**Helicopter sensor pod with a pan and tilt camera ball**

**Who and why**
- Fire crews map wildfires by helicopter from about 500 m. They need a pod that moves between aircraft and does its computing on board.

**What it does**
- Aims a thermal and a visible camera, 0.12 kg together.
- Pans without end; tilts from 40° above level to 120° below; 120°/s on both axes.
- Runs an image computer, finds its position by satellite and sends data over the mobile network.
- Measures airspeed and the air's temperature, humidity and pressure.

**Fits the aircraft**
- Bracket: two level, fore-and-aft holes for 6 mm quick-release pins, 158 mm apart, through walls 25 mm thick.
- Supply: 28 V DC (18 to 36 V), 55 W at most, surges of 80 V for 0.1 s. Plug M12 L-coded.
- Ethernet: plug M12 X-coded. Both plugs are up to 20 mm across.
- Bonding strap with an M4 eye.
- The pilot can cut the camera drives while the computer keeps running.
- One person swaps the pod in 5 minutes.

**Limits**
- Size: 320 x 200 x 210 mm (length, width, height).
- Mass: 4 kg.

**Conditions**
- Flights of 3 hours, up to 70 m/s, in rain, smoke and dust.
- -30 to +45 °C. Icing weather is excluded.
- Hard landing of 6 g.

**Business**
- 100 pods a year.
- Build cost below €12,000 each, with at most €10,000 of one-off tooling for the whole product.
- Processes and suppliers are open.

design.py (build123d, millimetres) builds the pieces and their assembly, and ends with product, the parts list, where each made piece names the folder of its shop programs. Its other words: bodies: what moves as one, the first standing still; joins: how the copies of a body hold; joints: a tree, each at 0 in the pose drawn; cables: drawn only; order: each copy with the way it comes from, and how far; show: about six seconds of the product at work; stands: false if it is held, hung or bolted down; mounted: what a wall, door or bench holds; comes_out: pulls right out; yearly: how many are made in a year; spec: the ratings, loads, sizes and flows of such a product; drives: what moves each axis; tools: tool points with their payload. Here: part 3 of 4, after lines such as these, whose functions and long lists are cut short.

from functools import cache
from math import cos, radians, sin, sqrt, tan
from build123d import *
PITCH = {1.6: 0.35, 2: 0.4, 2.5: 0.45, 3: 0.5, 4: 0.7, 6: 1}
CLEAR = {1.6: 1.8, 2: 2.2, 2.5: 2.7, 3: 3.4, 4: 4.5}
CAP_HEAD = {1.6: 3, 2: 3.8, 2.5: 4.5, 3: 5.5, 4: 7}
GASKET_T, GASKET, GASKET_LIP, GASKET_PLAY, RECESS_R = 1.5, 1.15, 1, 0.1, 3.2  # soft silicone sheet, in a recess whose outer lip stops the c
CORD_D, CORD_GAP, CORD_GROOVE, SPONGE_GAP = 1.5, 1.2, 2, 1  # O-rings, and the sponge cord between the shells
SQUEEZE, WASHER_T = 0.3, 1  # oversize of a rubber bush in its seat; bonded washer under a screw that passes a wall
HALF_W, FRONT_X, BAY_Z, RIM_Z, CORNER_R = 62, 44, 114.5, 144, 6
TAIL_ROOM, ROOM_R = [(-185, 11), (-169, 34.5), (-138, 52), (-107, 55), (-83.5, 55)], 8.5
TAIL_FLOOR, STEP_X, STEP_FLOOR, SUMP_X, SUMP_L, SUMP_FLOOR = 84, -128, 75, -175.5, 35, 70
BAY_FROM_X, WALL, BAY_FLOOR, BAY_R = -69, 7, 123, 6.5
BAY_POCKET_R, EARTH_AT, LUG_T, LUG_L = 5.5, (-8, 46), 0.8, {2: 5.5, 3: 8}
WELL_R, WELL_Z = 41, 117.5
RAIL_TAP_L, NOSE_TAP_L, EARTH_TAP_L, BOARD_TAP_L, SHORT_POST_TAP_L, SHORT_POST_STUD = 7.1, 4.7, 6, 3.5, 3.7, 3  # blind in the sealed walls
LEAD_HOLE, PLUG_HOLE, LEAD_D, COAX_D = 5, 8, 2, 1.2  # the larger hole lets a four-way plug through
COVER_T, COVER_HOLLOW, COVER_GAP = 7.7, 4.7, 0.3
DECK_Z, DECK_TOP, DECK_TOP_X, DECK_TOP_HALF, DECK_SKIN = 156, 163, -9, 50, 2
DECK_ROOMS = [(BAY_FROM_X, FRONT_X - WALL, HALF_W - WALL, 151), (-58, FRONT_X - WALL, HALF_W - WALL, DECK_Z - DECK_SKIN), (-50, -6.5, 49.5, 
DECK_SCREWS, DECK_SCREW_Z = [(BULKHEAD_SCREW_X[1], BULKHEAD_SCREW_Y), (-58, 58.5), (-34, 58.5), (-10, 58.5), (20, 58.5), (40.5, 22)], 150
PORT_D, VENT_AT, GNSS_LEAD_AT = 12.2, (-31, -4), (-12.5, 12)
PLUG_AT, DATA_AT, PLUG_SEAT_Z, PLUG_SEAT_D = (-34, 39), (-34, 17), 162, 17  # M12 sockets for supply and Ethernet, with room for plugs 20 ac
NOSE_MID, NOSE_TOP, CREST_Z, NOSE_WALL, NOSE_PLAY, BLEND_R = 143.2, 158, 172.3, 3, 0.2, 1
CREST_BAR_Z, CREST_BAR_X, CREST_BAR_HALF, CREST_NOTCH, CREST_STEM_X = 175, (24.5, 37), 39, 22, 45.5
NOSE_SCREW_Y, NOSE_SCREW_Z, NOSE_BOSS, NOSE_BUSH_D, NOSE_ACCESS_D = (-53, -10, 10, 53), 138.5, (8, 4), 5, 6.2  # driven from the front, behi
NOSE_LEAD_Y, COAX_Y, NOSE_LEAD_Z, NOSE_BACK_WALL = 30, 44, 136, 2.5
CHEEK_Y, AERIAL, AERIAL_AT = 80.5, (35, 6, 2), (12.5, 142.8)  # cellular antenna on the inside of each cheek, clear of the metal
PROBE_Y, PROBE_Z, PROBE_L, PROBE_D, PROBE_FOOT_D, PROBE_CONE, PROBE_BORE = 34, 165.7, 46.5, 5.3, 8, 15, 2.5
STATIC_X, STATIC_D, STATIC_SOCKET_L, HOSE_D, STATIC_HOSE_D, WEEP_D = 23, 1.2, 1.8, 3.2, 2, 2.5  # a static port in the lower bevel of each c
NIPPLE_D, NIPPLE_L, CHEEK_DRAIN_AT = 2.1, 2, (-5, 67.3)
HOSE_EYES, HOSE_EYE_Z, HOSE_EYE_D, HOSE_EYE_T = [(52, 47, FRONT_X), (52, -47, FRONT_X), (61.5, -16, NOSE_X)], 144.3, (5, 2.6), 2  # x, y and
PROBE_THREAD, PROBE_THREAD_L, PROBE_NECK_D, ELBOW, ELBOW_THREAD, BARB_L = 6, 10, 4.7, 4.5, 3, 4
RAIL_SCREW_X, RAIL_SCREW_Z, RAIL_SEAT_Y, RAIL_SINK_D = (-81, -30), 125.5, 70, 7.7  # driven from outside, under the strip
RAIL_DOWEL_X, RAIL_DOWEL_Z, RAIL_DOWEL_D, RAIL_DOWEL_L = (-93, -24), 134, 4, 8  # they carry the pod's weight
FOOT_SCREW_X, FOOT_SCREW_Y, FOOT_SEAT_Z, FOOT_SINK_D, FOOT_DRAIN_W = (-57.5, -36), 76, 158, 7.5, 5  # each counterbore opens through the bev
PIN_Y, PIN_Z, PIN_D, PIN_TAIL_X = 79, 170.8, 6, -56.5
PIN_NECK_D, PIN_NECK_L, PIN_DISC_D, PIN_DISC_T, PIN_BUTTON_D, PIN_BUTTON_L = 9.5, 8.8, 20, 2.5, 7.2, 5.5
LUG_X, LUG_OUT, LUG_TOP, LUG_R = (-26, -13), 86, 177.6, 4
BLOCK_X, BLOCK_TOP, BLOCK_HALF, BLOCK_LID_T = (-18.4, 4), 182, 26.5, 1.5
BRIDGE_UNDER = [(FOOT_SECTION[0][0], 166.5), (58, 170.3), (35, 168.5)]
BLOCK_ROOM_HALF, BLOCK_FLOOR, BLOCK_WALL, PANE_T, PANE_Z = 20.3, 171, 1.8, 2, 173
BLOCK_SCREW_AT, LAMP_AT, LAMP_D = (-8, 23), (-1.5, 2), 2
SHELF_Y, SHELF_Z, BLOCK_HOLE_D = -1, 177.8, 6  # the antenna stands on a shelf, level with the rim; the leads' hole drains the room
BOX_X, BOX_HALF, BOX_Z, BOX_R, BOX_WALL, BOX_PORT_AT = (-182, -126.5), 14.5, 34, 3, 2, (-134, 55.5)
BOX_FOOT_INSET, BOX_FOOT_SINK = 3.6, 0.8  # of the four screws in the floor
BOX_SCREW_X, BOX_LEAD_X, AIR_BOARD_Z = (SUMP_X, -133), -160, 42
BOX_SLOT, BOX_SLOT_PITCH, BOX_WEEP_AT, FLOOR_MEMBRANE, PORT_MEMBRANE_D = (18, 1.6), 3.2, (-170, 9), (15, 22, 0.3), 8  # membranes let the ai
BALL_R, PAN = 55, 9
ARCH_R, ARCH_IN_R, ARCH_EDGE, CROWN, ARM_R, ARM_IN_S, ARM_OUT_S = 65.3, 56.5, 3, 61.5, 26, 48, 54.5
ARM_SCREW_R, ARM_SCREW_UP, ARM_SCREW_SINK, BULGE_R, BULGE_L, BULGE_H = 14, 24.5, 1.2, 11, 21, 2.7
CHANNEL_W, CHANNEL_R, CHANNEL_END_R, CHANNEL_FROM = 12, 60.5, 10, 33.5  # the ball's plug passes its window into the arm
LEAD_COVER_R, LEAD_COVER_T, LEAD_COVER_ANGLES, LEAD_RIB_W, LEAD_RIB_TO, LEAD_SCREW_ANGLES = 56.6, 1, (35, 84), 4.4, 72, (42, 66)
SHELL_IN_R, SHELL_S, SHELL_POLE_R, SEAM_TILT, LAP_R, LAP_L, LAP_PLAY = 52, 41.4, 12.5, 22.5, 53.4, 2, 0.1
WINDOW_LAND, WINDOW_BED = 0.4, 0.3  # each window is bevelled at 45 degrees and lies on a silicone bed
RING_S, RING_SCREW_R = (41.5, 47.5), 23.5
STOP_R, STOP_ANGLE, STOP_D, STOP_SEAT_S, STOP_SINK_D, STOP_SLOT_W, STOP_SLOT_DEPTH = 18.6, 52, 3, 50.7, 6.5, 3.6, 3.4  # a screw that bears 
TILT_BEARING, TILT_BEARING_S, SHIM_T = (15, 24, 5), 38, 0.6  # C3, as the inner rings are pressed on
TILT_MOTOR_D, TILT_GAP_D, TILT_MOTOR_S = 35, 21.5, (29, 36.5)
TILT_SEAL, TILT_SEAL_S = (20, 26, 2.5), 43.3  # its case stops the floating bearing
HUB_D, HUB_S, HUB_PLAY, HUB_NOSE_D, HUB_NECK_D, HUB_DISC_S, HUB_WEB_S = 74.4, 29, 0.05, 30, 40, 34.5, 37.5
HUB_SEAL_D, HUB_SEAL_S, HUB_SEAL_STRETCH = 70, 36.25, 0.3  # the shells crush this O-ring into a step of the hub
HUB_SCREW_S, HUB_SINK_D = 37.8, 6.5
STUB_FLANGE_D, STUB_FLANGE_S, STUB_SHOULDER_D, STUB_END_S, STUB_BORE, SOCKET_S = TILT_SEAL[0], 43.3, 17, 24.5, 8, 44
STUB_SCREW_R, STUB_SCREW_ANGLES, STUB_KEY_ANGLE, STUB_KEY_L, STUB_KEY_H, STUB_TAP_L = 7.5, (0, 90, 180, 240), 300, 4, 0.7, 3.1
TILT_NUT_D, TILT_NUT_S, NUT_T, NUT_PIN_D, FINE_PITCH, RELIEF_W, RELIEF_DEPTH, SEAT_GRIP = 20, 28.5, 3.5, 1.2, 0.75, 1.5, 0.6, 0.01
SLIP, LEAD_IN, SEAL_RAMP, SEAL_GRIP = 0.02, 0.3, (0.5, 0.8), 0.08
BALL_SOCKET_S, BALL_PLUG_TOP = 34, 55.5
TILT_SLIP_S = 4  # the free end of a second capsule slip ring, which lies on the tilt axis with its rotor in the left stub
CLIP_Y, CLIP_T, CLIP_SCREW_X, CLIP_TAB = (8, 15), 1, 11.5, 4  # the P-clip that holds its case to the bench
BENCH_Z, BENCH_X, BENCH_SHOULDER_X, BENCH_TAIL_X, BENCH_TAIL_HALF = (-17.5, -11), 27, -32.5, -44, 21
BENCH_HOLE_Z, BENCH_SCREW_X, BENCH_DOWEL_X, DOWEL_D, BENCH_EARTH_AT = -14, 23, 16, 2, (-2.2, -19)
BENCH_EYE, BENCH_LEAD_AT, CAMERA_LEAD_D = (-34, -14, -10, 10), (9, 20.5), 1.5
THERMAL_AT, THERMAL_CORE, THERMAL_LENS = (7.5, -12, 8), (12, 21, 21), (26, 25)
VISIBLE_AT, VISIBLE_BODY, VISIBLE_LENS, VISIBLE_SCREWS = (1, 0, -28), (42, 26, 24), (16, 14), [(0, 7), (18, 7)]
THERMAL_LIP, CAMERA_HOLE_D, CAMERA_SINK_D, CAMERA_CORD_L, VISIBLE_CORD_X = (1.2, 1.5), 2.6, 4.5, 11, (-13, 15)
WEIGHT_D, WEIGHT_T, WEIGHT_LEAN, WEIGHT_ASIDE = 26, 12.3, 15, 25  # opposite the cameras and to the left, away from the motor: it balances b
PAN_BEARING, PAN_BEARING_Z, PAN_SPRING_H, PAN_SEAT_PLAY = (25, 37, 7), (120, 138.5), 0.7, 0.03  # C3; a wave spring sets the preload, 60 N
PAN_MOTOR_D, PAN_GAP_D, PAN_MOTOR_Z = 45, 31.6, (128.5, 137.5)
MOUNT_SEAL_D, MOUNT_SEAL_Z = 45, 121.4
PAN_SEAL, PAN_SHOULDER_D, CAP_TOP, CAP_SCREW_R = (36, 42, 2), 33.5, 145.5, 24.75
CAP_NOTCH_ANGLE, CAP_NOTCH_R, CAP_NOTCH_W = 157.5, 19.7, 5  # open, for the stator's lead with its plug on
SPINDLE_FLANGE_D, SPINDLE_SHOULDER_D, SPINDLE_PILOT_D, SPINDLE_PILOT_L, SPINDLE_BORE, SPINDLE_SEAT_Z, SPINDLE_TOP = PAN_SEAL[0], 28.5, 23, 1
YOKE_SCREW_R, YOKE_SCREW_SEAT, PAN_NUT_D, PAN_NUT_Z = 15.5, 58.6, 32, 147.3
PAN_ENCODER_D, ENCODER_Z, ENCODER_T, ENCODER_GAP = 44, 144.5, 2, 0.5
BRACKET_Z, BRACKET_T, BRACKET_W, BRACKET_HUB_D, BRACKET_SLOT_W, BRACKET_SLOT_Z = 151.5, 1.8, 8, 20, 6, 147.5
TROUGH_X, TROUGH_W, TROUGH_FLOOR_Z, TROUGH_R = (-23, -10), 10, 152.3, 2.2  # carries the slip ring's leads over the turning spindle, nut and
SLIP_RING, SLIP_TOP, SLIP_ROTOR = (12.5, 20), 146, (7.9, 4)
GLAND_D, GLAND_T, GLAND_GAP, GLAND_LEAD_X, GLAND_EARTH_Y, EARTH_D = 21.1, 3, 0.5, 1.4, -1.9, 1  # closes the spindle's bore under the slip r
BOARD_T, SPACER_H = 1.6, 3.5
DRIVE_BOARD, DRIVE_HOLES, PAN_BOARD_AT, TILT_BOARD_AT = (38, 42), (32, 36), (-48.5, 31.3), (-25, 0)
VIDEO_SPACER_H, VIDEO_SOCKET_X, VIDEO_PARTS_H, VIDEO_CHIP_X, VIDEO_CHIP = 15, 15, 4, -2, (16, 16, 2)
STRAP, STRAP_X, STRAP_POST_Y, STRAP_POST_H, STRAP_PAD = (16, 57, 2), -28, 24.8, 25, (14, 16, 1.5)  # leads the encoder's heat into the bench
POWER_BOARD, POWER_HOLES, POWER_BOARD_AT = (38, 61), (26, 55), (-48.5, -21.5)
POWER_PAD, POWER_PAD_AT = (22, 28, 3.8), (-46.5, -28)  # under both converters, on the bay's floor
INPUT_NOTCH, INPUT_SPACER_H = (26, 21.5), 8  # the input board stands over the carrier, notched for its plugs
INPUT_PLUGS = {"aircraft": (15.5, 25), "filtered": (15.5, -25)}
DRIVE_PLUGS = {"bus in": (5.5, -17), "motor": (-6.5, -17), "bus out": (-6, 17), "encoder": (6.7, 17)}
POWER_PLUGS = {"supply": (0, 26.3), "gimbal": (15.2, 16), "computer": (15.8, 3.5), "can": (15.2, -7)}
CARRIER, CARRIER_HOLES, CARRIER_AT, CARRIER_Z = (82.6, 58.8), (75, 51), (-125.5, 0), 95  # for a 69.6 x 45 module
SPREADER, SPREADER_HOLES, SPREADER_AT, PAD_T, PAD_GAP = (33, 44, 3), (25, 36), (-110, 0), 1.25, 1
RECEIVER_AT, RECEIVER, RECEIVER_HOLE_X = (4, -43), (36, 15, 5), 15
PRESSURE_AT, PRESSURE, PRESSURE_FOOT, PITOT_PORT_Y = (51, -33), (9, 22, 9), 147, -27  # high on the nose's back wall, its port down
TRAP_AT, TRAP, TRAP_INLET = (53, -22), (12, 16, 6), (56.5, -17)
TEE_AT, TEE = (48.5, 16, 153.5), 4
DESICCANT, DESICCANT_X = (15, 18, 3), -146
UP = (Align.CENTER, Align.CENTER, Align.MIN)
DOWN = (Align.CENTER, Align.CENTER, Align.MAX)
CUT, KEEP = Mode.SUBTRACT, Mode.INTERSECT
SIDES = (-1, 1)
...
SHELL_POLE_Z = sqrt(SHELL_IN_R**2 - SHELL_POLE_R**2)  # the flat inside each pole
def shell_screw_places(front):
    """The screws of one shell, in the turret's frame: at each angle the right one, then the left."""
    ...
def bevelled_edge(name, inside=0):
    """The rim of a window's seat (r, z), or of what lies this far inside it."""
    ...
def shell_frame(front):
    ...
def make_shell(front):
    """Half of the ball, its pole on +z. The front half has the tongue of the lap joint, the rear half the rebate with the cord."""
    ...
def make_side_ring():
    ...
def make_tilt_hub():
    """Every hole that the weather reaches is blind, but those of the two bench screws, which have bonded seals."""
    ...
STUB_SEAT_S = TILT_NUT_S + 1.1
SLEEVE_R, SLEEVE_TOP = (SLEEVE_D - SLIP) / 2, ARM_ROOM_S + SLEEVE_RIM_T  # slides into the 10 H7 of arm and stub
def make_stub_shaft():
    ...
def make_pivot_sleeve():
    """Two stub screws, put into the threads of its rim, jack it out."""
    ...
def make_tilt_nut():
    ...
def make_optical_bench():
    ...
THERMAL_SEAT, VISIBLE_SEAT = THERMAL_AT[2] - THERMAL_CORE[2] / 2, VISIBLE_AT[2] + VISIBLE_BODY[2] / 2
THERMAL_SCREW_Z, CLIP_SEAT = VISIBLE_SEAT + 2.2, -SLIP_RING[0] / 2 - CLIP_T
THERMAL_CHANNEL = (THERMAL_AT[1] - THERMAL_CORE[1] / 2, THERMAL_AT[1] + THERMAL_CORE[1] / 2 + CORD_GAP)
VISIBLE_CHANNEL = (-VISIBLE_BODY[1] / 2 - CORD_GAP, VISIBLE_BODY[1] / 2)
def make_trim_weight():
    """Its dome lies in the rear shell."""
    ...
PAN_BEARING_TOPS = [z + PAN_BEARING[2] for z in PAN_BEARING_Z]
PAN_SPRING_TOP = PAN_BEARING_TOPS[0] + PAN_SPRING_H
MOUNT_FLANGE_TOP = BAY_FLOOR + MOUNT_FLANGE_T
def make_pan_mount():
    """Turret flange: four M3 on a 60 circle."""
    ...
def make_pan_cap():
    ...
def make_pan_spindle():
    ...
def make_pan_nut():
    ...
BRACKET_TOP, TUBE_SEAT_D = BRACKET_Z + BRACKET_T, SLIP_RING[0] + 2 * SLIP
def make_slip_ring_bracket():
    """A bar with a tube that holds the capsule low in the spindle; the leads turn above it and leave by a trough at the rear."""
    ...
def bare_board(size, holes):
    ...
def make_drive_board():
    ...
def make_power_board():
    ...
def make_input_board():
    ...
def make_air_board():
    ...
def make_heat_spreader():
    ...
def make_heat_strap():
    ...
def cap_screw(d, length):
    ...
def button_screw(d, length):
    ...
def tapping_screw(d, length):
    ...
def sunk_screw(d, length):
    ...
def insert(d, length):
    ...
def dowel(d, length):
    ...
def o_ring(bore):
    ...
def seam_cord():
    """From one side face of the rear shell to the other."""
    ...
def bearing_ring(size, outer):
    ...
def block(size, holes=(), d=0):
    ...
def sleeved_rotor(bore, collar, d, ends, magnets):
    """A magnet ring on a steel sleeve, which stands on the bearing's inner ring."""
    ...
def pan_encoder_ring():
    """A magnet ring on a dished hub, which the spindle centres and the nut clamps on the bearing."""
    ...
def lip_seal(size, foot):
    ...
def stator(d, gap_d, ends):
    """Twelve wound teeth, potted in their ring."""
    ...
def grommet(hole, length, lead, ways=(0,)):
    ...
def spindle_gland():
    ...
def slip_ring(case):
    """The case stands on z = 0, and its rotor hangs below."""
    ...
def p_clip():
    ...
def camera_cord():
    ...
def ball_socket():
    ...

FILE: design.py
def ball_plug():
    """Its O-ring grips in the socket; the leads leave its head sideways, and the arm's cover keeps it in."""
    nose, barrel, head = (STUB_BORE - SLIP) / 2 - 1, STUB_BORE / 2 - 0.2, STUB_BORE / 2 + 1
    return revolved([(0, SOCKET_S - 4.5), (nose, SOCKET_S - 4.5), (nose, SOCKET_S), (barrel, SOCKET_S), (barrel, SLEEVE_TOP + 0.3), (head, SLEEVE_TOP + 0.3), (head, BALL_PLUG_TOP), (0, BALL_PLUG_TOP)])


def with_barbs(size, barbs):
    """A block that stands on z = 0. A barb: its foot, its way and the outside of its hose."""
    with BuildPart() as part:
        Box(*size, align=UP)
        for at, way, hose in barbs:
            with Locations(facing(at, way)):
                Cone(0.38 * hose, 0.3 * hose, BARB_L - 1, align=UP)
            drilled([facing(at, way) * Pos(0, 0, BARB_L - 1)], 0.35 * hose, BARB_L)
    return part.part


def pressure_sensor():
    return with_barbs(PRESSURE, [((0, PITOT_PORT_Y - PRESSURE_AT[1], 0), (0, 0, -1), HOSE_D),
                                 ((TEE_AT[0] - PRESSURE_AT[0], PRESSURE[1] / 2, TEE_AT[2] - PRESSURE_FOOT), (0, 1, 0), STATIC_HOSE_D)])


def water_trap():
    ports = (TRAP_INLET, (PRESSURE_AT[0], PITOT_PORT_Y))
    with BuildPart() as trap:
        add(with_barbs(TRAP, [((x - TRAP_AT[0], y - TRAP_AT[1], TRAP[2]), (0, 0, 1), HOSE_D) for x, y in ports]))
        layer(oblong(0.8 - TRAP[0] / 2, TRAP[0] / 2 - 0.8, 0.8 - TRAP[1] / 2, TRAP[1] / 2 - 0.8), 0.8, TRAP[2] - 0.8, CUT)
        drilled(on([(0, PITOT_PORT_Y - TRAP_AT[1])], 1), 0.4, 1)
    return trap.part


def static_tee():
    return with_barbs((TEE, TEE, TEE), [*[((0, side * TEE / 2, TEE / 2), (0, side, 0), STATIC_HOSE_D) for side in SIDES], ((0, 0, 0), (0, 0, -1), STATIC_HOSE_D)])


def port_membrane():
    with BuildPart() as membrane:
        Cylinder(PORT_MEMBRANE_D / 2, FLOOR_MEMBRANE[2], align=DOWN)
    return membrane.part


def static_nipple():
    """Its spigot stands on z = 0."""
    bore, tip = 0.175 * STATIC_HOSE_D, NIPPLE_L + BARB_L - 1
    return revolved([(bore, 0), (NIPPLE_D / 2, 0), (NIPPLE_D / 2, NIPPLE_L), (0.3 * STATIC_HOSE_D, NIPPLE_L), (0.3 * STATIC_HOSE_D, NIPPLE_L + 1),
                     (0.38 * STATIC_HOSE_D, NIPPLE_L + 1), (0.28 * STATIC_HOSE_D, tip), (bore, tip)])


def panel_socket():
    return revolved([(0, -8), (6, -8), (6, 0), (8, 0), (8, 2), (6, 2), (6, 11), (4.5, 11), (4.5, 3), (0, 3)])


@cache
def earth_lug(d):
    """A ring terminal; its barrel points along y."""
    with BuildPart() as lug:
        Cylinder(d, LUG_T, align=UP)
        layer(oblong(-d / 2, d / 2, 0, d + LUG_T), 0, LUG_T)
        layer(oblong(-d / 2, d / 2, d + 0.3, LUG_L[d]), 0.3, d + 0.3)
        drilled([Pos(0, 0, LUG_T)], d + 0.2, LUG_T)
    return lug.part


def video_encoder():
    with BuildPart() as encoder:
        add(bare_board(DRIVE_BOARD, corners((0, 0), DRIVE_HOLES)))
        layer(oblong(VIDEO_SOCKET_X - 4, VIDEO_SOCKET_X, -15, 15), BOARD_T, BOARD_T + VIDEO_PARTS_H)  # row of sockets
        with Locations((VIDEO_CHIP_X, 0, BOARD_T)):
            Box(*VIDEO_CHIP, align=UP)
    return encoder.part


def hose_elbow():
    """Its thread points down and its barb along x."""
    barb = facing((ELBOW / 2, 0, ELBOW / 2), (1, 0, 0))
    with BuildPart() as elbow:
        Box(ELBOW, ELBOW, ELBOW, align=UP)
        Cylinder(ELBOW_THREAD / 2, ELBOW_THREAD, align=DOWN)
        with Locations(barb):
            Cone(1.3, 0.95, BARB_L, align=UP)
        drilled([barb * Pos(0, 0, BARB_L)], 1.2, BARB_L + ELBOW / 2)
        drilled([Pos(0, 0, ELBOW / 2 + 1)], 1.4, ELBOW / 2 + 1 + ELBOW_THREAD)
    return elbow.part


@cache
def standoff(d, length, stud):
    with BuildPart() as post:
        with BuildSketch():
            RegularPolygon(CAP_HEAD[d] / 2, 6, major_radius=False)
        extrude(amount=length)
        Cylinder(d / 2, stud, align=DOWN)
        drilled([Pos(0, 0, length)], d, 6)
    return post.part


def panel_nut():
    with BuildPart() as nut:
        with BuildSketch():
            RegularPolygon(7.5, 6, major_radius=False, rotation=30)
            Circle(6, mode=CUT)
        extrude(amount=-2.5)
    return nut.part


PIN_SHANK_L, PIN_SOCKET, PIN_BUTTON_SEAT, PIN_STEM_D, PIN_STEM_TOP = LUG_X[1] - PIN_TAIL_X, 6, 2, 3, 14


def pin_shank():
    r = (PIN_D - 2 * SLIP) / 2
    with BuildPart() as shank:
        turned([(0, -PIN_SHANK_L), (r - 0.8, -PIN_SHANK_L), (r, 0.8 - PIN_SHANK_L), (r, PIN_SOCKET), (PIN_STEM_D / 2, PIN_SOCKET), (PIN_STEM_D / 2, PIN_STEM_TOP), (0, PIN_STEM_TOP)])
        for side in SIDES:
            drilled([facing((0, side * r, 4 - PIN_SHANK_L), (0, side, 0))], 2.2, 0.9)
            with Locations((0, side * (r - 1), 4 - PIN_SHANK_L)):
                Sphere(0.95)
    return shank.part


def pin_head():
    with BuildPart() as head:
        Cylinder(PIN_NECK_D / 2, PIN_NECK_L, align=UP)
        with Locations((0, 0, PIN_NECK_L)):
            Cylinder(PIN_DISC_D / 2, PIN_DISC_T, align=UP)
        fillet(head.edges().filter_by(GeomType.CIRCLE).sort_by(SortBy.RADIUS)[-2:], 0.9)
        Cylinder(PIN_D / 2 - 1.5 * SLIP, PIN_NECK_L + PIN_DISC_T, align=UP, mode=CUT)
        drilled([Pos(0, 0, PIN_NECK_L + PIN_DISC_T)], PIN_BUTTON_D + 0.2, PIN_BUTTON_SEAT + 1.5)
    return head.part


def pin_button():
    foot, r, bore = PIN_NECK_L + PIN_DISC_T, PIN_BUTTON_D / 2, (PIN_STEM_D - SLIP) / 2
    return revolved([(0, PIN_STEM_TOP), (bore, PIN_STEM_TOP), (bore, foot - PIN_BUTTON_SEAT), (r, foot - PIN_BUTTON_SEAT), (r, foot + PIN_BUTTON_L - 0.5), (r - 0.5, foot + PIN_BUTTON_L), (0, foot + PIN_BUTTON_L)])


def camera(at, body, lens, holes):
    with BuildPart() as unit:
        with Locations(at):
            Box(*body)
        with Locations(facing((at[0] + body[0] / 2, *at[1:]), (1, 0, 0))):
            Cylinder(lens[0] / 2, lens[1], align=UP)
        drilled([facing((at[0] + body[0] / 2 + lens[1], *at[1:]), (1, 0, 0))], lens[0] - 4, 1)
        drilled(holes, 2, 5)
    return unit.part


THERMAL_TAPS, VISIBLE_TAPS = on(THERMAL_SCREWS, THERMAL_SEAT, True), on(VISIBLE_SCREWS, VISIBLE_SEAT)
PAD_Z = TAIL_FLOOR + SPREADER[2]
CARRIER_TOP, PLUG_H = CARRIER_Z + BOARD_T, 6


def computer_carrier():
    with BuildPart() as carrier:
        add(block((*CARRIER, BOARD_T), corners((0, 0), CARRIER_HOLES), CLEAR[2.5]))
        layer(oblong(-33, 33, 22.5, 28), -5.5, 0)  # 260-pin socket
        layer(oblong(27, 38, -21, 21), BOARD_T, BOARD_T + PLUG_H)  # row of plugs
        layer(oblong(-32, 10, -28, -6), BOARD_T, BOARD_T + 3.5)  # storage, M.2 2242
        layer(oblong(-32, 20, -2, 28), BOARD_T, BOARD_T + 4)  # modem, M.2 3052
    return carrier.part


def computer_module():
    top = PAD_Z + PAD_GAP - CARRIER_Z
    with BuildPart() as module:
        layer(oblong(-34.8, 34.8, -22.5, 22.5), top + 2, top + 3.2)
        layer(oblong(SPREADER_AT[0] - CARRIER_AT[0] - 12, SPREADER_AT[0] - CARRIER_AT[0] + 12, -12, 12), top, top + 2)
    return module.part


def glass(name):
    edge = bevelled_edge(name, WINDOW_BED)
    return revolved([(0, 0), *edge, (0, edge[-1][1])])


def window_bed(name):
    return revolved([*bevelled_edge(name), *bevelled_edge(name, WINDOW_BED)[::-1]])


# ================================================================ assembly
YOKE = Rot(0, 0, PAN)
PIVOTS = [TURRET * arm for arm in ARMS]
BAY_BOARD_Z, TILT_BOARD_Z = BAY_FLOOR + SPACER_H, BENCH_Z[1] + SPACER_H
VIDEO_Z = TILT_BOARD_Z + BOARD_T + VIDEO_SPACER_H
INPUT_Z, STRAP_Z = CARRIER_TOP + INPUT_SPACER_H, BENCH_Z[1] + STRAP_POST_H
SLIP_FOOT = SLIP_TOP - SLIP_RING[1]
ROTOR_END, TILT_SLIP = SLIP_FOOT - SLIP_ROTOR[1], PIVOTS[1] * Location((0, 0, TILT_SLIP_S + SLIP_RING[1]), (180, 0, 0))
NIPPLE_PLACES = [place * Location((0, 0, STATIC_SOCKET_L - NOSE_WALL), (180, 0, 0)) for place in STATIC_PLACES]
CAMERA_CORDS = [(THERMAL_AT[0] - 0.25, THERMAL_CHANNEL[1] - CORD_GAP / 2, THERMAL_SEAT + CORD_D / 2), *[(x, VISIBLE_CHANNEL[0] + CORD_GAP / 2, VISIBLE_SEAT - CORD_D / 2) for x in VISIBLE_CORD_X]]
BAY_EARTH, TURRET_EARTHS = Pos(*EARTH_AT, BAY_FLOOR) * Rot(0, 0, 90), [YOKE_EARTH, Pos(*BENCH_EARTH_AT, BENCH_Z[1])]
ANTENNA_AT, ANTENNA = (-9.5, -8), (12, 12, 4)
AERIAL_PLACES = [Location((AERIAL_AT[0], side * CHEEK_Y, AERIAL_AT[1]), (side * 90, 0, 0)) for side in SIDES]
ELBOW_PLACE = Plane((CREST_BAR_X[1] - PROBE_THREAD_L, PROBE_Y, PROBE_Z), x_dir=(0, -1, 0), z_dir=(-1, 0, 0)).location
DECK_WAYS, GASKET_SINK = (-1, 1), Pos(0, 0, (GASKET - GASKET_T) / 2)
TILT_ENCODER_S = TILT_MOTOR_S[1] - 3
TILT_BOARD_HOLES, RAIL_SEATS = corners(TILT_BOARD_AT, DRIVE_HOLES), wall_places(RAIL_SCREW_X, RAIL_SCREW_Z, RAIL_SEAT_Y)


def both(points, s):
    return [pivot * place for pivot in PIVOTS for place in on(points, s)]


def on_bench(z):
    return [TURRET * place for place in on(TILT_BOARD_HOLES, z)]


def copies(places, part):
    return [place * part for place in places]


def over_washers(places):
    return [place * Pos(0, 0, WASHER_T) for place in places]


if __name__ == "__main__":
    assembly = Compound(children=[
        Location() * make_main_housing(),  # Main housing-1
        SLOPE.location * GASKET_SINK * make_rear_gasket(),  # Rear gasket-1
        SLOPE.location * make_rear_cover(),  # Rear cover-1
        *copies([SLOPE.location * place for place in on(COVER_HOLES, COVER_T)], button_screw(2.5, 12)),  # Rear cover screw
        Pos(0, 0, RIM_Z) * GASKET_SINK * make_deck_gasket(),  # Deck gasket-1
        Location() * make_deck_cover(),  # Deck cover-1
        *copies(on(mirrored(DECK_SCREWS), DECK_SCREW_Z), cap_screw(2.5, 10)),  # Deck screw
        Pos(*VENT_AT, DECK_TOP) * revolved([(3, -6), (6, -6), (6, 0), (7, 0), (7, 1.5), (5, 1.5), (5, 5), (8, 5), (8.5, 5.6), (8.5, 6.9), (7.5, 7.7), (0, 7.7), (0, 1), (3, 1)]),  # Vent-1
        Pos(*PLUG_AT, PLUG_SEAT_Z) * panel_socket(),  # Aircraft connector-1
        Pos(*DATA_AT, PLUG_SEAT_Z) * panel_socket(),  # Data connector-1
        *copies(on([VENT_AT, PLUG_AT, DATA_AT], DECK_ROOMS[-1][3]), panel_nut()),  # Panel nut
        Pos(*GNSS_LEAD_AT, DECK_TOP) * grommet(LEAD_HOLE, DECK_TOP - DECK_ROOMS[-1][3], COAX_D, DECK_WAYS),  # Deck grommet-1
        *copies(LEAD_PLACES, grommet(PLUG_HOLE, WALL, LEAD_D)),  # Wall grommet
        *copies(COAX_PLACES, grommet(LEAD_HOLE, WALL, COAX_D)),  # Coax grommet
        *copies(BOX_SCREW_PLACES, ring(7.5, 3.05, 0, WASHER_T)),  # Sealing washer
        BAY_EARTH * earth_lug(3),  # Earth lug-1
        Pos(*EARTH_AT, BAY_FLOOR + LUG_T) * cap_screw(3, 6),  # Earth screw-1
        # nose
        Location() * make_nose_frame(),  # Nose frame-1
        Location() * make_front_panel(),  # Front panel-1
        *copies(PANEL_INSERT_PLACES, insert(2, 3)),  # Panel insert
        *copies(PANEL_SCREW_PLACES, cap_screw(2, 8)),  # Panel screw
        Location() * make_front_cover(),  # Front cover-1
        *copies(LID_INSERT_PLACES, insert(2.5, 4)),  # Cover insert
        *copies(LID_SCREW_PLACES, button_screw(2.5, 6)),  # Front cover screw
        *copies(nose_screw_places(FRONT_X), ring(NOSE_BUSH_D, 3.3, 0, NOSE_BOSS[1])),  # Nose bush
        *copies(nose_screw_places(NOSE_SEAT_X), button_screw(3, 8)),  # Nose screw
        PROBE_PLACE * insert(PROBE_THREAD, PROBE_THREAD_L),  # Probe insert-1
        PROBE_PLACE * make_probe(),  # Probe-1
        ELBOW_PLACE * hose_elbow(),  # Hose elbow-1
        Pos(*TRAP_AT, NOSE_FLOOR) * water_trap(),  # Water trap-1
        Pos(*PRESSURE_AT, PRESSURE_FOOT) * pressure_sensor(),  # Pressure sensor-1
        Pos(TEE_AT) * Pos(0, 0, -TEE / 2) * static_tee(),  # Static tee-1
        *copies(NIPPLE_PLACES, static_nipple()),  # Static nipple
        *copies(AERIAL_PLACES, block(AERIAL)),  # Cellular antenna
        # side rails and bridge
        Location() * make_side_rail(-1),  # Right rail-1
        Location() * make_side_rail(1),  # Left rail-1
        *copies([place * Pos(0, 0, -RAIL_DOWEL_L / 2) for place in RAIL_DOWEL_PLACES], dowel(RAIL_DOWEL_D, RAIL_DOWEL_L)),  # Rail dowel
        *copies(RAIL_SEATS, cap_screw(4, 14)),  # Rail screw
        BOND_PLACE * ring(9, 4.3, 0, LUG_T),  # Bonding washer-1
        BOND_PLACE * Pos(0, 0, LUG_T) * button_screw(4, 6),  # Bonding screw-1
        *copies([strip_plane(side).location for side in SIDES], make_rail_cover()),  # Rail cover
        *copies([place for side in SIDES for place in strip_screw_places(side)], sunk_screw(3, 8)),  # Rail cover screw
        *copies([plug_screw_place(side) for side in SIDES], sunk_screw(3, 6)),  # Rail end screw
        *copies(on(FOOT_SCREWS, FOOT_SEAT_Z), cap_screw(3, 12)),  # Foot screw
        Location() * make_bridge(),  # Bridge-1
        Pos(0, 0, BLOCK_TOP) * make_bridge_lid(),  # Bridge lid-1
        *copies(on(mirrored([BLOCK_SCREW_AT]), BLOCK_TOP + BLOCK_LID_T), sunk_screw(1.6, 5)),  # Lid screw
        Plane.YZ.location * Pos(0, PANE_Z, PANE_X) * make_bridge_pane(),  # Bridge pane-1
        Pos(*LAMP_AT) * revolved([(0, BLOCK_FLOOR), (2, BLOCK_FLOOR), (2, BLOCK_FLOOR + 5), (0.8, BLOCK_FLOOR + 5), (0.8, BLOCK_TOP + BLOCK_LID_T), (0, BLOCK_TOP + BLOCK_LID_T)]),  # Status lamp-1
        Pos(*ANTENNA_AT, SHELF_Z) * block(ANTENNA),  # Satellite antenna-1
        Pos(*GNSS_LEAD_AT, BLOCK_FLOOR) * grommet(BLOCK_HOLE_D, BLOCK_FLOOR - BRIDGE_UNDER[-1][1], LEAD_HOLE),  # Bridge grommet-1
        *copies(PIN_PLACES, pin_shank()),  # Pin shank
        *copies(PIN_PLACES, pin_head()),  # Pin head
        *copies(PIN_PLACES, pin_button()),  # Pin button
        # lower box
        Location() * make_lower_box(),  # Lower box-1
        Location() * make_box_floor(),  # Box floor-1
        Pos(*AIR_BOARD_AT, BOX_FLOOR_TOP) * block(FLOOR_MEMBRANE),  # Floor membrane-1
        *copies([place * Pos(0, 0, -BOX_WALL) for place in BOX_PORTS], port_membrane()),  # Port membrane
        *copies(on(BOX_FEET, BOX_Z + BOX_FOOT_SINK, True), tapping_screw(2.2, 6.5)),  # Floor screw
        *copies(BOX_INSERT_PLACES, insert(3, 5)),  # Box insert
        *copies(over_washers(BOX_SCREW_PLACES), cap_screw(3, 10)),  # Box screw
        *copies(on(AIR_HOLES, AIR_BOARD_Z), insert(2, 3)),  # Board insert
        Pos(*AIR_BOARD_AT, AIR_BOARD_Z) * make_air_board(),  # Air board-1
        *copies(on(AIR_HOLES, AIR_BOARD_Z + BOARD_T), cap_screw(2, 5)),  # Air board screw
        # electronics
        Pos(*SPREADER_AT, TAIL_FLOOR) * make_heat_spreader(),  # Heat spreader-1
        *copies(on(corners(SPREADER_AT, SPREADER_HOLES), PAD_Z), sunk_screw(2.5, 6)),  # Spreader screw
        Pos(*SPREADER_AT, PAD_Z) * block((24, 24, PAD_T)),  # Gap pad-1
        *copies(POST_PLACES[:2], standoff(2.5, CARRIER_Z - STEP_FLOOR, 3.5)),  # Long standoff
        *copies(POST_PLACES[2:], standoff(2.5, CARRIER_Z - TAIL_FLOOR, SHORT_POST_STUD)),  # Short standoff
        Pos(*CARRIER_AT, CARRIER_Z) * computer_carrier(),  # Computer carrier-1
        Pos(*CARRIER_AT, CARRIER_Z) * computer_module(),  # Computer module-1
        *copies(on(corners(CARRIER_AT, CARRIER_HOLES), CARRIER_TOP), ring(5, CLEAR[2.5], 0, INPUT_SPACER_H)),  # Input spacer
        Pos(*CARRIER_AT, INPUT_Z) * make_input_board(),  # Input board-1
        *copies(on(corners(CARRIER_AT, CARRIER_HOLES), INPUT_Z + BOARD_T), cap_screw(2.5, 16)),  # Carrier screw
        Pos(*POWER_PAD_AT, BAY_FLOOR) * block(POWER_PAD),  # Power pad-1
        *copies(on(BAY_BOARD_HOLES, BAY_FLOOR) + on_bench(BENCH_Z[1]), ring(4, CLEAR[2], 0, SPACER_H)),  # Board spacer
        Pos(*PAN_BOARD_AT, BAY_BOARD_Z) * make_drive_board(),  # Drive board-1
        TURRET * Pos(*TILT_BOARD_AT, TILT_BOARD_Z) * make_drive_board(),  # Drive board-2
        Pos(*POWER_BOARD_AT, BAY_BOARD_Z) * make_power_board(),  # Power board-1
        *copies(on(BAY_BOARD_HOLES, BAY_BOARD_Z + BOARD_T), cap_screw(2, 8)),  # Board screw
        *copies(on_bench(TILT_BOARD_Z + BOARD_T), ring(4, CLEAR[2], 0, VIDEO_SPACER_H)),  # Video spacer
        TURRET * Pos(*TILT_BOARD_AT, VIDEO_Z) * video_encoder(),  # Video encoder-1
        *copies(on_bench(VIDEO_Z + BOARD_T), cap_screw(2, 25)),  # Video screw
        TURRET * Pos(STRAP_X, 0, VIDEO_Z + BOARD_T + VIDEO_CHIP[2]) * block(STRAP_PAD),  # Strap pad-1
        *copies([TURRET * place for place in on(STRAP_POSTS, BENCH_Z[1])], standoff(3, STRAP_POST_H, 6)),  # Strap standoff
        TURRET * Pos(STRAP_X, 0, STRAP_Z) * make_heat_strap(),  # Heat strap-1
        *copies([TURRET * place for place in on(STRAP_POSTS, STRAP_Z + STRAP[2])], cap_screw(3, 6)),  # Strap screw
        Pos(*RECEIVER_AT, BAY_FLOOR) * block(RECEIVER, [(side * RECEIVER_HOLE_X, 0) for side in SIDES], CLEAR[2]),  # Satellite receiver-1
        *copies(on(RECEIVER_HOLES, BAY_FLOOR + RECEIVER[2]), cap_screw(2, 8)),  # Receiver screw
        # pan joint
        Location() * make_pan_mount(),  # Pan mount-1
        Pos(0, 0, MOUNT_SEAL_Z) * o_ring(MOUNT_SEAL_D),  # Mount seal-1
        *copies(on(MOUNT_HOLES, MOUNT_FLANGE_TOP), cap_screw(3, 8)),  # Mount screw

        Location() * lip_seal(PAN_SEAL, WELL_Z),  # Pan seal-1
        Location() * ring(PAN_BEARING[1] - 0.2, PAN_SHOULDER_D, PAN_BEARING_TOPS[0], PAN_SPRING_TOP),  # Pan spring-1
        *copies([Pos(0, 0, z) for z in PAN_BEARING_Z], bearing_ring(PAN_BEARING, True)),  # Pan bearing outer
        *copies([Pos(0, 0, z) for z in PAN_BEARING_Z], bearing_ring(PAN_BEARING, False)),  # Pan bearing inner
        Location() * stator(PAN_MOTOR_D, PAN_GAP_D, PAN_MOTOR_Z),  # Pan stator-1
        YOKE * sleeved_rotor(PAN_BEARING[0], SPINDLE_SHOULDER_D, PAN_GAP_D - 0.6, (PAN_BEARING_TOPS[0], PAN_BEARING_Z[1]), PAN_MOTOR_Z),  # Pan rotor-1
        YOKE * make_pan_spindle(),  # Pan spindle-1
        Location() * make_pan_cap(),  # Pan cap-1
        *copies(on(CAP_HOLES[::2], CAP_TOP), cap_screw(2, 10)),  # Cap screw
        YOKE * Pos(0, 0, PAN_NUT_Z) * make_pan_nut(),  # Pan nut-1
        Location() * ring(PAN_ENCODER_D - SLIP, PAN_BEARING[1] + 1, ENCODER_Z, ENCODER_Z + ENCODER_T),  # Pan encoder head-1
        YOKE * pan_encoder_ring(),  # Pan encoder ring-1
        *copies(on(CAP_HOLES[1::2], CAP_TOP), ring(4, CLEAR[2], 0, BRACKET_Z - CAP_TOP)),  # Bracket spacer
        Location() * make_slip_ring_bracket(),  # Slip ring bracket-1
        *copies(on(CAP_HOLES[1::2], BRACKET_TOP), sunk_screw(2, 18)),  # Bracket screw
        Pos(0, 0, SLIP_FOOT) * slip_ring(True),  # Slip ring case-1
        YOKE * Pos(0, 0, SLIP_FOOT) * slip_ring(False),  # Slip ring rotor-1
        YOKE * ring(SPINDLE_BORE + 2 * SQUEEZE, SLIP_ROTOR[0] - 2 * SQUEEZE, ROTOR_END, SLIP_FOOT - 1),  # Slip ring bush-1
        YOKE * Pos(0, 0, ROTOR_END - GLAND_GAP) * spindle_gland(),  # Spindle gland-1
        # yoke
        TURRET * make_yoke(),  # Yoke-1
        *copies([TURRET * place for place in on(YOKE_HOLES, YOKE_SCREW_SEAT, True)], cap_screw(2.5, 6)),  # Yoke screw
        TURRET * make_lead_cover(),  # Lead cover-1
        *copies([TURRET * place for place in LEAD_SCREW_PLACES], sunk_screw(1.6, 6)),  # Lead cover screw
        *copies([TURRET * place for place in TURRET_EARTHS], earth_lug(2)),  # Turret lug
        TURRET * TURRET_EARTHS[0] * Pos(0, 0, LUG_T) * cap_screw(2, 3),  # Yoke earth screw-1
        *copies(PIVOTS, make_stub_shaft()),  # Stub shaft
        *copies(PIVOTS, make_pivot_sleeve()),  # Pivot sleeve
        *copies(both(STUB_KEY, ARM_IN_S + STUB_KEY_H - STUB_KEY_L), dowel(DOWEL_D, STUB_KEY_L)),  # Stub key
        *copies(both(STUB_HOLES, SLEEVE_TOP), sunk_screw(2, 6)),  # Stub screw
        PIVOTS[0] * ring(STUB_BORE - 2 * SLIP, 3, SOCKET_S - 5, SOCKET_S),  # Ball vent-1
        PIVOTS[1] * ball_socket(),  # Ball socket-1
        PIVOTS[1] * ball_plug(),  # Ball plug-1
        PIVOTS[0] * Pos(*STOP_AT[0], STOP_SEAT_S) * button_screw(STOP_D, 6),  # Stop pin-1
        *copies(both([(0, 0)], ARM_SEAT_S), make_arm_cover()),  # Arm cover
        *copies(both(ARM_HOLES, ARM_OUT_S - ARM_SCREW_SINK), cap_screw(1.6, 5)),  # Arm screw
        # tilt joint: motor on the right, encoder on the left
        *copies(PIVOTS, make_tilt_hub()),  # Tilt hub
        *copies(both([(0, 0)], TILT_BEARING_S), bearing_ring(TILT_BEARING, True)),  # Tilt bearing outer
        *copies(both([(0, 0)], TILT_BEARING_S), bearing_ring(TILT_BEARING, False)),  # Tilt bearing inner
        PIVOTS[0] * ring(TILT_BEARING[1] - 0.2, 20, TILT_BEARING_S - SHIM_T, TILT_BEARING_S),  # Bearing shim-1
        PIVOTS[1] * ring(TILT_BEARING[1] - 0.2, 20, TILT_BEARING_S - SHIM_T, TILT_BEARING_S),  # Wave washer-1
        PIVOTS[0] * stator(TILT_MOTOR_D, TILT_GAP_D, TILT_MOTOR_S),  # Tilt stator-1
        PIVOTS[0] * sleeved_rotor(TILT_BEARING[0], STUB_SHOULDER_D + 0.5, TILT_GAP_D - 0.6, (TILT_NUT_S, TILT_BEARING_S), TILT_MOTOR_S),  # Tilt rotor-1
        PIVOTS[1] * ring(TILT_MOTOR_D - 2 * SLIP, TILT_GAP_D, TILT_ENCODER_S, TILT_MOTOR_S[1]),  # Tilt encoder head-1
        PIVOTS[1] * sleeved_rotor(TILT_BEARING[0], STUB_SHOULDER_D + 0.5, 30, (TILT_NUT_S, TILT_BEARING_S), (TILT_ENCODER_S - 3, TILT_ENCODER_S - 0.5)),  # Tilt encoder ring-1
        *copies([pivot * Pos(0, 0, TILT_NUT_S) * Rot(180, 0, 0) for pivot in PIVOTS], make_tilt_nut()),  # Tilt nut
        *copies(PIVOTS, make_side_ring()),  # Side ring
        *copies(both([(0, 0)], HUB_SEAL_S + CORD_GAP / 2), o_ring(HUB_SEAL_D)),  # Ring seal
        *copies(both(RING_HOLES, RING_S[1]), sunk_screw(2, 10)),  # Ring screw
        *copies(PIVOTS, lip_seal(TILT_SEAL, TILT_SEAL_S)),  # Tilt seal
        TILT_SLIP * slip_ring(True),  # Slip ring case-2
        TILT_SLIP * slip_ring(False),  # Slip ring rotor-2
        TURRET * p_clip(),  # Slip ring clip-1
        TURRET * Pos(*CLIP_SCREW_AT, CLIP_SEAT + 2 * CLIP_T) * cap_screw(3, 8),  # Clip screw-1
        # ball
        TURRET * shell_frame(True) * make_shell(True),  # Front shell-1
        TURRET * shell_frame(False) * make_shell(False),  # Rear shell-1
        *copies([TURRET * shell_frame(False) * Location((0, 0, LAP_L + SPONGE_GAP / 2), (0, 0, turn)) for turn in (0, 180)], seam_cord()),  # Seam cord
        *copies([TURRET * place for place in shell_screw_places(True)], cap_screw(1.6, 8)),  # Front shell screw
        *copies([TURRET * place for place in shell_screw_places(False)], cap_screw(1.6, 8)),  # Rear shell screw
        TURRET * window_place("thermal") * window_bed("thermal"),  # Window bed-1
        TURRET * window_place("visible") * window_bed("visible"),  # Small window bed-1
        TURRET * window_place("thermal") * glass("thermal"),  # Thermal window-1
        TURRET * window_place("visible") * glass("visible"),  # Visible window-1
        TURRET * shell_frame(False) * Pos(0, 0, SHELL_POLE_Z - DESICCANT[2]) * block(DESICCANT),  # Desiccant-1
        Pos(DESICCANT_X, 0, STEP_FLOOR) * block(DESICCANT),  # Desiccant-2
        TURRET * make_optical_bench(),  # Optical bench-1
        TURRET * Pos(*BENCH_LEAD_AT, BENCH_Z[1]) * grommet(PLUG_HOLE, BENCH_Z[1] - BENCH_Z[0], CAMERA_LEAD_D),  # Bench grommet-1
        TURRET * TURRET_EARTHS[1] * Pos(0, 0, LUG_T) * cap_screw(2, 5),  # Bench earth screw-1
        *copies([TURRET * Pos(at) for at in CAMERA_CORDS], camera_cord()),  # Camera cord
        *copies(both(BENCH_DOWELS, HUB_S - 4), dowel(DOWEL_D, 8)),  # Bench dowel
        *copies(both(BENCH_HOLES, HUB_SCREW_S), ring(6, 2.55, 0, WASHER_T)),  # Bench washer
        *copies(both(BENCH_HOLES, HUB_SCREW_S + WASHER_T), cap_screw(2.5, 16)),  # Bench screw
        TURRET * camera(THERMAL_AT, THERMAL_CORE, THERMAL_LENS, THERMAL_TAPS),  # Thermal camera-1
        *copies([TURRET * place for place in on(THERMAL_SCREWS, THERMAL_SCREW_Z, True)], cap_screw(2, 16)),  # Thermal camera screw
        TURRET * camera(VISIBLE_AT, VISIBLE_BODY, VISIBLE_LENS, VISIBLE_TAPS),  # Visible camera-1
        *copies([TURRET * place for place in on(VISIBLE_SCREWS, BENCH_Z[1])], cap_screw(2, 8)),  # Visible camera screw
        TURRET * Rot(0, -WEIGHT_LEAN, 0) * Rot(-WEIGHT_ASIDE, 0, 0) * make_trim_weight(),  # Trim weight-1
    ])


# ================================================================ product
BLACK, ORANGE, PAINT = "#17181a anodised aluminium", "#d9700c anodised aluminium", "#17181a paint"
AL, AL_HARD, STAINLESS = "aluminium 6061-T6", "aluminium 7075-T6", "stainless steel 303"
A4, DARK_STAINLESS = "stainless steel 316", "#1c1d1f stainless steel"
ABOVE, BELOW, AHEAD, TO_RIGHT, TO_LEFT = (0, 0, 1), (0, 0, -1), (1, 0, 0), (0, -1, 0), (0, 1, 0)


def made(folder, material, finish, **more):
    return {"folder": folder, "material": material, "finish": finish, **more}


def unit(name, finish, grams, **more):
    return {"bought": name, "finish": finish, "grams": grams, **more}


def thread(male, d, pitch, z0, z1, place=Location()):
    return {"male": male, "d": d, "pitch": pitch, "from": tuple((place * Pos(0, 0, z0)).position), "to": tuple((place * Pos(0, 0, z1)).position)}


def some(piece, last, first=1):
    return [f"{piece}-{k}" for k in range(first, last + 1)]


def axis_of(place):
    return tuple(round(v, 6) for v in Plane(place).z_dir)


def put(names, way=None, travel=60):
    return {"put": [names] if isinstance(names, str) else names, **({"from": way, "travel": travel} if way else {})}


def group(name, *steps):
    return {"group": name, "steps": list(steps)}


def per_side(piece, count, ways, travel=20):
    """One step for the right side and one for the left."""
    return [put(some(piece, (k + 1) * count, k * count + 1), way, travel) for k, way in enumerate(ways)]


OUTWARD = [axis_of(pivot) for pivot in PIVOTS]
INWARD, FROM_INSIDE, FROM_OUTSIDE = OUTWARD[::-1], (TO_LEFT, TO_RIGHT), (TO_RIGHT, TO_LEFT)
STRIP_WAYS = [axis_of(strip_plane(side).location) for side in SIDES]


def hub_steps(k, spacer, fixed, turning):
    n = k + 1
    return [put(f"Tilt hub-{n}"), put(spacer, OUTWARD[k], 15), put([f"Tilt bearing outer-{n}", f"Tilt bearing inner-{n}"], OUTWARD[k], 15), put(fixed, INWARD[k], 15),
            put(f"Stub shaft-{n}", OUTWARD[k], 30), put(turning, INWARD[k], 20), put(f"Tilt nut-{n}", INWARD[k], 15), put(f"Stub key-{n}", OUTWARD[k], 20),
            put(f"Tilt seal-{n}", OUTWARD[k], 15), put(f"Ring seal-{n}", OUTWARD[k], 15)]


def shell_screw_steps(piece, front):
    return [put(f"{piece}-{k + 1}", axis_of(TURRET * place), 15) for k, place in enumerate(shell_screw_places(front))]


def cable(d, finish, *stretches):
    """Each stretch: a body, then its points; a point may bring its direction, else it follows its neighbours."""
    points = []
    for body, *spots in stretches:
        frame = Location() if body == "body" else TURRET
        for spot in spots:
            at, way = spot if len(spot) == 2 else (spot, None)
            points.append((body, (frame * Pos(at)).position, way and Vector(axis_of(frame * facing((0, 0, 0), way)))))
    ways = [way or (points[k + 1][1] - at).normalized() + (at - points[k - 1][1]).normalized() for k, (_, at, way) in enumerate(points)]
    return {"d": d, "finish": finish, "through": [[body, [round(v, 2) for v in at], [round(v, 3) for v in way.normalized()]] for (body, at, _), way in zip(points, ways)]}


def plug(board_at, plugs, name, z, way=BELOW):
    return (board_at[0] + plugs[name][0], board_at[1] + plugs[name][1], z + BOARD_T), way


def power_plug(name, way=BELOW):
    return plug(POWER_BOARD_AT, POWER_PLUGS, name, BAY_BOARD_Z, way)


def pan_plug(name, way=BELOW):
    return plug(PAN_BOARD_AT, DRIVE_PLUGS, name, BAY_BOARD_Z, way)


def tilt_plug(name):
    return plug(TILT_BOARD_AT, DRIVE_PLUGS, name, TILT_BOARD_Z)


def to_computer(y, z, plug_y):
    """Through the window of the bulkhead and down to the carrier's row of plugs."""
    return [((BAY_FROM_X + 2, y, z), (-1, 0, 0)), ((TAIL_ROOM[-1][0] - 1, y, z), (-1, 0, 0)), ((CARRIER_AT[0] + 32, plug_y, CARRIER_TOP + PLUG_H), BELOW)]


def through_the_deck(aside):
    """Down through the bridge's floor and the grommet of the deck cover."""
    return [((GNSS_LEAD_AT[0], GNSS_LEAD_AT[1] + aside, z), BELOW) for z in (BLOCK_FLOOR + 1, DECK_ROOMS[-1][3] - 0.5)]


def through_the_front(y):
    """From the nose, through a grommet in the housing's front wall."""
    return [((x, y, NOSE_LEAD_Z), (-1, 0, 0)) for x in (FRONT_X + 2, FRONT_X - WALL - 2)]


def through_the_gland(x, y):
    return [((x, y, z - BALL_R), BELOW) for z in (ROTOR_END, ROTOR_END - GLAND_T)]


def down_the_arm(side):
    """From the pan slip ring, over the lead cover and under the left arm's cover to the ball's plug."""
    x = side * (LEAD_RIB_W + CHANNEL_W) / 4
    arch = [(x, y, z) for y, z in at_angles(CHANNEL_R - 1.5, (LEAD_RIB_TO, 60, 49, 38))]
    return ["yoke", *through_the_gland(side * GLAND_LEAD_X, 0), ((side * 2, 6.3, 58.4), (side * 0.2, 1, -0.08)), *arch, (side * 3.4, 51, 28.5), (side * 1.9, 53, 18), ((side * 1.1, 53.6, STUB_BORE / 2 + 0.8), BELOW)]


def along_the_stub(side):
    """From the ball's socket to the rotor of the tilt slip ring; both are fast in the stub."""
    return ["yoke", *[((side * 1.1, s, 0), TO_RIGHT) for s in (BALL_SOCKET_S, TILT_SLIP_S + SLIP_RING[1] + SLIP_ROTOR[1])]]


def into_the_lug(place, d=2):
    barrel = place * Location((0, LUG_L[d], d / 2 + 0.3), (90, 0, 0))
    return tuple(barrel.position), axis_of(barrel)


def input_plug(name, way):
    return plug(CARRIER_AT, INPUT_PLUGS, name, INPUT_Z, way)


def video_socket(y):
    return (TILT_BOARD_AT[0] + VIDEO_SOCKET_X, y, VIDEO_Z + BOARD_T + VIDEO_PARTS_H / 2), (-1, 0, 0)


def off_the_slip_ring(y):
    """Up from the capsule's end, and out along the bracket's trough."""
    (end, start), z = TROUGH_X, TROUGH_FLOOR_Z + LEAD_D / 2 + 0.2
    return [((0, y, SLIP_TOP), ABOVE), ((-6.3, y, 152.4), (-1, 0, 0.3)), *[((x, y, z), (-1, 0, 0)) for x in (start - 2, end)]]


def through_the_eye(k):
    x, y, _ = HOSE_EYES[k]
    return (x, y, HOSE_EYE_Z), (0, 1 if y > 0 else -1, 0)


def to_static_port(side):
    """Through its eye, round the corner of the housing and down the cheek, so that water runs out; it ends on the nipple's barb."""
    barb = NIPPLE_PLACES[side > 0] * Location((0, 0, NIPPLE_L + BARB_L - 1), (180, 0, 0))
    return [through_the_eye(side < 0), (51.3, side * 56, HOSE_EYE_Z), ((46, side * 64.2, 144), (-1, side, 0)), ((STATIC_X + 7, side * 69.2, 143), (-1, side * 0.1, -0.1)), (tuple(barb.position), axis_of(barb))]


def from_the_stator():
    """Up from the end turns, and out through the cap's notch."""
    (x, y), = at_angles(1, [CAP_NOTCH_ANGLE])
    return [((21 * x, 21 * y, PAN_MOTOR_Z[1]), ABOVE), ((27.2 * x, 27.2 * y, PAN_MOTOR_Z[1] + 6.2), (x, y, 0))]


product = {
    "name": "Helicopter sensor pod with pan and tilt camera ball",
    "yearly": 100,
    "pieces": {
        "Main housing": made("main_housing", AL, BLACK),
        "Rear cover": made("rear_cover", AL, BLACK),
        "Deck cover": made("deck_cover", AL, BLACK),
        "Rear gasket": made("rear_gasket", "silicone", "black rubber"),
        "Deck gasket": made("deck_gasket", "silicone", "black rubber"),
        "Nose frame": made("nose_frame", "PA12", PAINT),
        "Front panel": made("front_panel", "PA12", "#43474d paint"),
        "Front cover": made("front_cover", "PA12", PAINT),
        "Lower box": made("lower_box", "PA12", PAINT),
        "Box floor": made("box_floor", "PA12", PAINT),
        "Probe": made("probe", STAINLESS, "stainless steel", threads=[thread(True, PROBE_THREAD, PITCH[PROBE_THREAD], -RELIEF_W, -PROBE_THREAD_L),
                                                                       thread(False, ELBOW_THREAD, PITCH[ELBOW_THREAD], 0, -ELBOW_TAP_L, ELBOW_SEAT)]),
        "Right rail": made("right_rail", AL, BLACK),
        "Left rail": made("left_rail", AL, BLACK),
        "Rail cover": made("rail_cover", "acetal (POM)", "#1e1f22 plastic"),
        "Bridge": made("bridge", AL_HARD, BLACK),
        "Bridge lid": made("bridge_lid", "acetal (POM)", "#1e1f22 plastic"),
        "Bridge pane": made("bridge_pane", "acrylic", "#050506 plastic"),
        "Heat spreader": made("heat_spreader", AL, "aluminium"),
        "Heat strap": made("heat_strap", "aluminium 5052-H32", "aluminium"),
        "Input board": made("input_board", "FR4", "green plastic"),
        "Drive board": made("drive_board", "FR4", "green plastic"),
        "Power board": made("power_board", "FR4", "green plastic"),
        "Air board": made("air_board", "FR4", "green plastic"),
        "Pan mount": made("pan_mount", AL, BLACK),
        "Pan cap": made("pan_cap", AL, BLACK),
        "Pan spindle": made("pan_spindle", STAINLESS, "stainless steel", threads=[thread(True, PAN_BEARING[0], FINE_PITCH, SPINDLE_SEAT_Z + RELIEF_W, SPINDLE_TOP)]),
        "Pan nut": made("pan_nut", STAINLESS, "stainless steel", threads=[thread(False, PAN_BEARING[0], FINE_PITCH, 0, NUT_T)]),
        "Slip ring bracket": made("slip_ring_bracket", AL, BLACK),
        "Yoke": made("yoke", AL, BLACK),
        "Arm cover": made("arm_cover", AL, BLACK),
        "Lead cover": made("lead_cover", "PA12", PAINT),
        "Stub shaft": made("stub_shaft", STAINLESS, "stainless steel", threads=[thread(True, TILT_BEARING[0], FINE_PITCH, STUB_END_S, STUB_SEAT_S - RELIEF_W)]),
        "Tilt nut": made("tilt_nut", STAINLESS, "stainless steel", threads=[thread(False, TILT_BEARING[0], FINE_PITCH, 0, NUT_T)]),
        "Pivot sleeve": made("pivot_sleeve", STAINLESS, "stainless steel"),
        "Tilt hub": made("tilt_hub", AL, BLACK),
        "Side ring": made("side_ring", AL, ORANGE),
        "Front shell": made("front_shell", AL, BLACK),
        "Rear shell": made("rear_shell", AL, ORANGE),
        "Optical bench": made("optical_bench", AL, BLACK),
        "Trim weight": made("trim_weight", "brass C360", "brass"),
        # motors, bearings, encoders and seals
        "Pan stator": unit("frameless torque motor 45 x 9, 12 V 0.9 A, 0.21 N m peak", "copper", 46),
        "Pan rotor": unit("frameless torque motor 45 x 9, 12 V 0.9 A, 0.21 N m peak", "steel", 19),
        "Tilt stator": unit("frameless torque motor 35 x 7.5, 12 V 0.9 A, 0.11 N m peak", "copper", 28),
        "Tilt rotor": unit("frameless torque motor 35 x 7.5, 12 V 0.9 A, 0.11 N m peak", "steel", 10),
        "Pan spring": unit("wave spring washer 33.5 x 37, free height 1.8, 60 N fitted", "stainless steel", 0.4),
        "Pan bearing outer": {"bought": "BEARING 6805"},
        "Pan bearing inner": {"bought": "BEARING 6805"},
        "Tilt bearing outer": {"bought": "BEARING 6802"},  # ordered with C3 clearance
        "Tilt bearing inner": {"bought": "BEARING 6802"},
        "Bearing shim": unit("shim ring 20 x 24 x 0.6", "stainless steel", 0.6),
        "Wave washer": unit("wave spring washer 20 x 24, free height 1.5", "stainless steel", 0.3),
        "Pan encoder head": unit("absolute magnetic ring encoder 44 mm, 3.3 V, 17 bit", "green plastic", 2),
        "Pan encoder ring": unit("absolute magnetic ring encoder 44 mm, 3.3 V, 17 bit", "blackened steel", 15),
        "Tilt encoder head": unit("absolute magnetic ring encoder 30 mm, 3.3 V, 17 bit", "green plastic", 3),
        "Tilt encoder ring": unit("absolute magnetic ring encoder 30 mm, 3.3 V, 17 bit", "blackened steel", 10),
        "Slip ring case": unit("capsule slip ring 12.5 mm, 12 circuits of 2 A, for 100 Mbit Ethernet", "black plastic", 8),
        "Slip ring rotor": unit("capsule slip ring 12.5 mm, 12 circuits of 2 A, for 100 Mbit Ethernet", "black plastic", 0.5),
        "Slip ring bush": unit("silicone bush 7.3 x 20.6 x 3", "black rubber", 1, material="silicone"),
        "Spindle gland": unit("slit sealing insert for a 20 mm bore, two 2 mm leads and one of 1 mm", "black rubber", 1.2, material="silicone"),
        "Slip ring clip": unit("nylon P-clip 12.5 x 7", "white plastic", 0.5),
        "Pan seal": unit("PTFE lip seal 36 x 42 x 2, light spring, in a steel case", "dark grey plastic", 1.5),
        "Tilt seal": unit("PTFE lip seal 20 x 26 x 2.5, light spring, in a steel case", "dark grey plastic", 1),
        "Mount seal": {"bought": "ORING 45x1.5"},
        "Ring seal": {"bought": "ORING 70x1.5"},
        "Seam cord": unit("EPDM sponge cord 1.5, cut to 96", "black rubber", 0.1, material="foam"),
        "Bench washer": unit("bonded seal M2.5, 6 x 1", "stainless steel", 0.1),
        "Window bed": unit("silicone adhesive, bed of 0.3", "black rubber", 0.2, material="silicone"),
        "Small window bed": unit("silicone adhesive, bed of 0.3", "black rubber", 0.1, material="silicone"),
        "Camera cord": unit("silicone cord 1.5, cut to 11", "black rubber", 0.02, material="silicone"),
        "Floor membrane": unit("self-adhesive ePTFE vent membrane 15 x 22", "black plastic", 0.1),
        "Port membrane": unit("self-adhesive ePTFE vent membrane 8", "black plastic", 0.02),
        "Ball vent": unit("membrane vent 8 x 5, bonded in", "black plastic", 0.3),
        "Sealing washer": unit("bonded seal M3, 7.5 x 1", "stainless steel", 0.2),
        # cameras and electronics
        "Thermal camera": unit("thermal camera core 640 x 512 with 19 mm f/1.0 lens, 1 W", "dark grey paint", 48, threads=[thread(False, 2, PITCH[2], 0, -5, place) for place in THERMAL_TAPS]),
        "Visible camera": unit("zoom camera block 1920 x 1080, 12 V 2 W", "dark grey paint", 55, threads=[thread(False, 2, PITCH[2], 0, -5, place) for place in VISIBLE_TAPS]),
        "Thermal window": unit("germanium window 50.4 x 3, bevelled, carbon coated", "#1c1d1f plastic", 29, material="glass"),
        "Visible window": unit("coated glass window 23.4 x 2, bevelled", "#08090b plastic", 1.9, material="glass"),
        "Video encoder": unit("two-channel video encoder board 38 x 42 with camera supplies, Ethernet, 12 V 2 W", "green plastic", 11),
        "Ball socket": unit("sealed keyed socket 8 mm, 12 poles of 1.5 A", "blackened steel", 2),
        "Ball plug": unit("keyed right-angle plug, 12 poles of 1.5 A, with O-ring", "black plastic", 1.5),
        "Computer carrier": unit("AI computer: 69.6 x 45 module on carrier with storage and modem, 12 V 20 W", "green plastic", 75),
        "Computer module": unit("AI computer: 69.6 x 45 module on carrier with storage and modem, 12 V 20 W", "black plastic", 28),
        "Gap pad": unit("thermal gap pad 24 x 24 x 1.25", "grey rubber", 2.1, material="silicone"),
        "Power pad": unit("soft thermal gap pad 22 x 28 x 3.8, 3 W/m K", "grey rubber", 6.8, material="silicone"),
        "Strap pad": unit("soft thermal gap pad 14 x 16 x 1.5, 3 W/m K", "grey rubber", 1, material="silicone"),
        "Satellite receiver": unit("GNSS receiver module, 5 V 0.5 W", "steel", 8),
        "Satellite antenna": unit("GNSS patch antenna 12 x 12", "#c9b78f plastic", 4),
        "Cellular antenna": unit("self-adhesive LTE antenna 35 x 6", "black plastic", 1),
        "Pressure sensor": unit("differential pressure sensor, 3.3 V, I2C", "black plastic", 3),
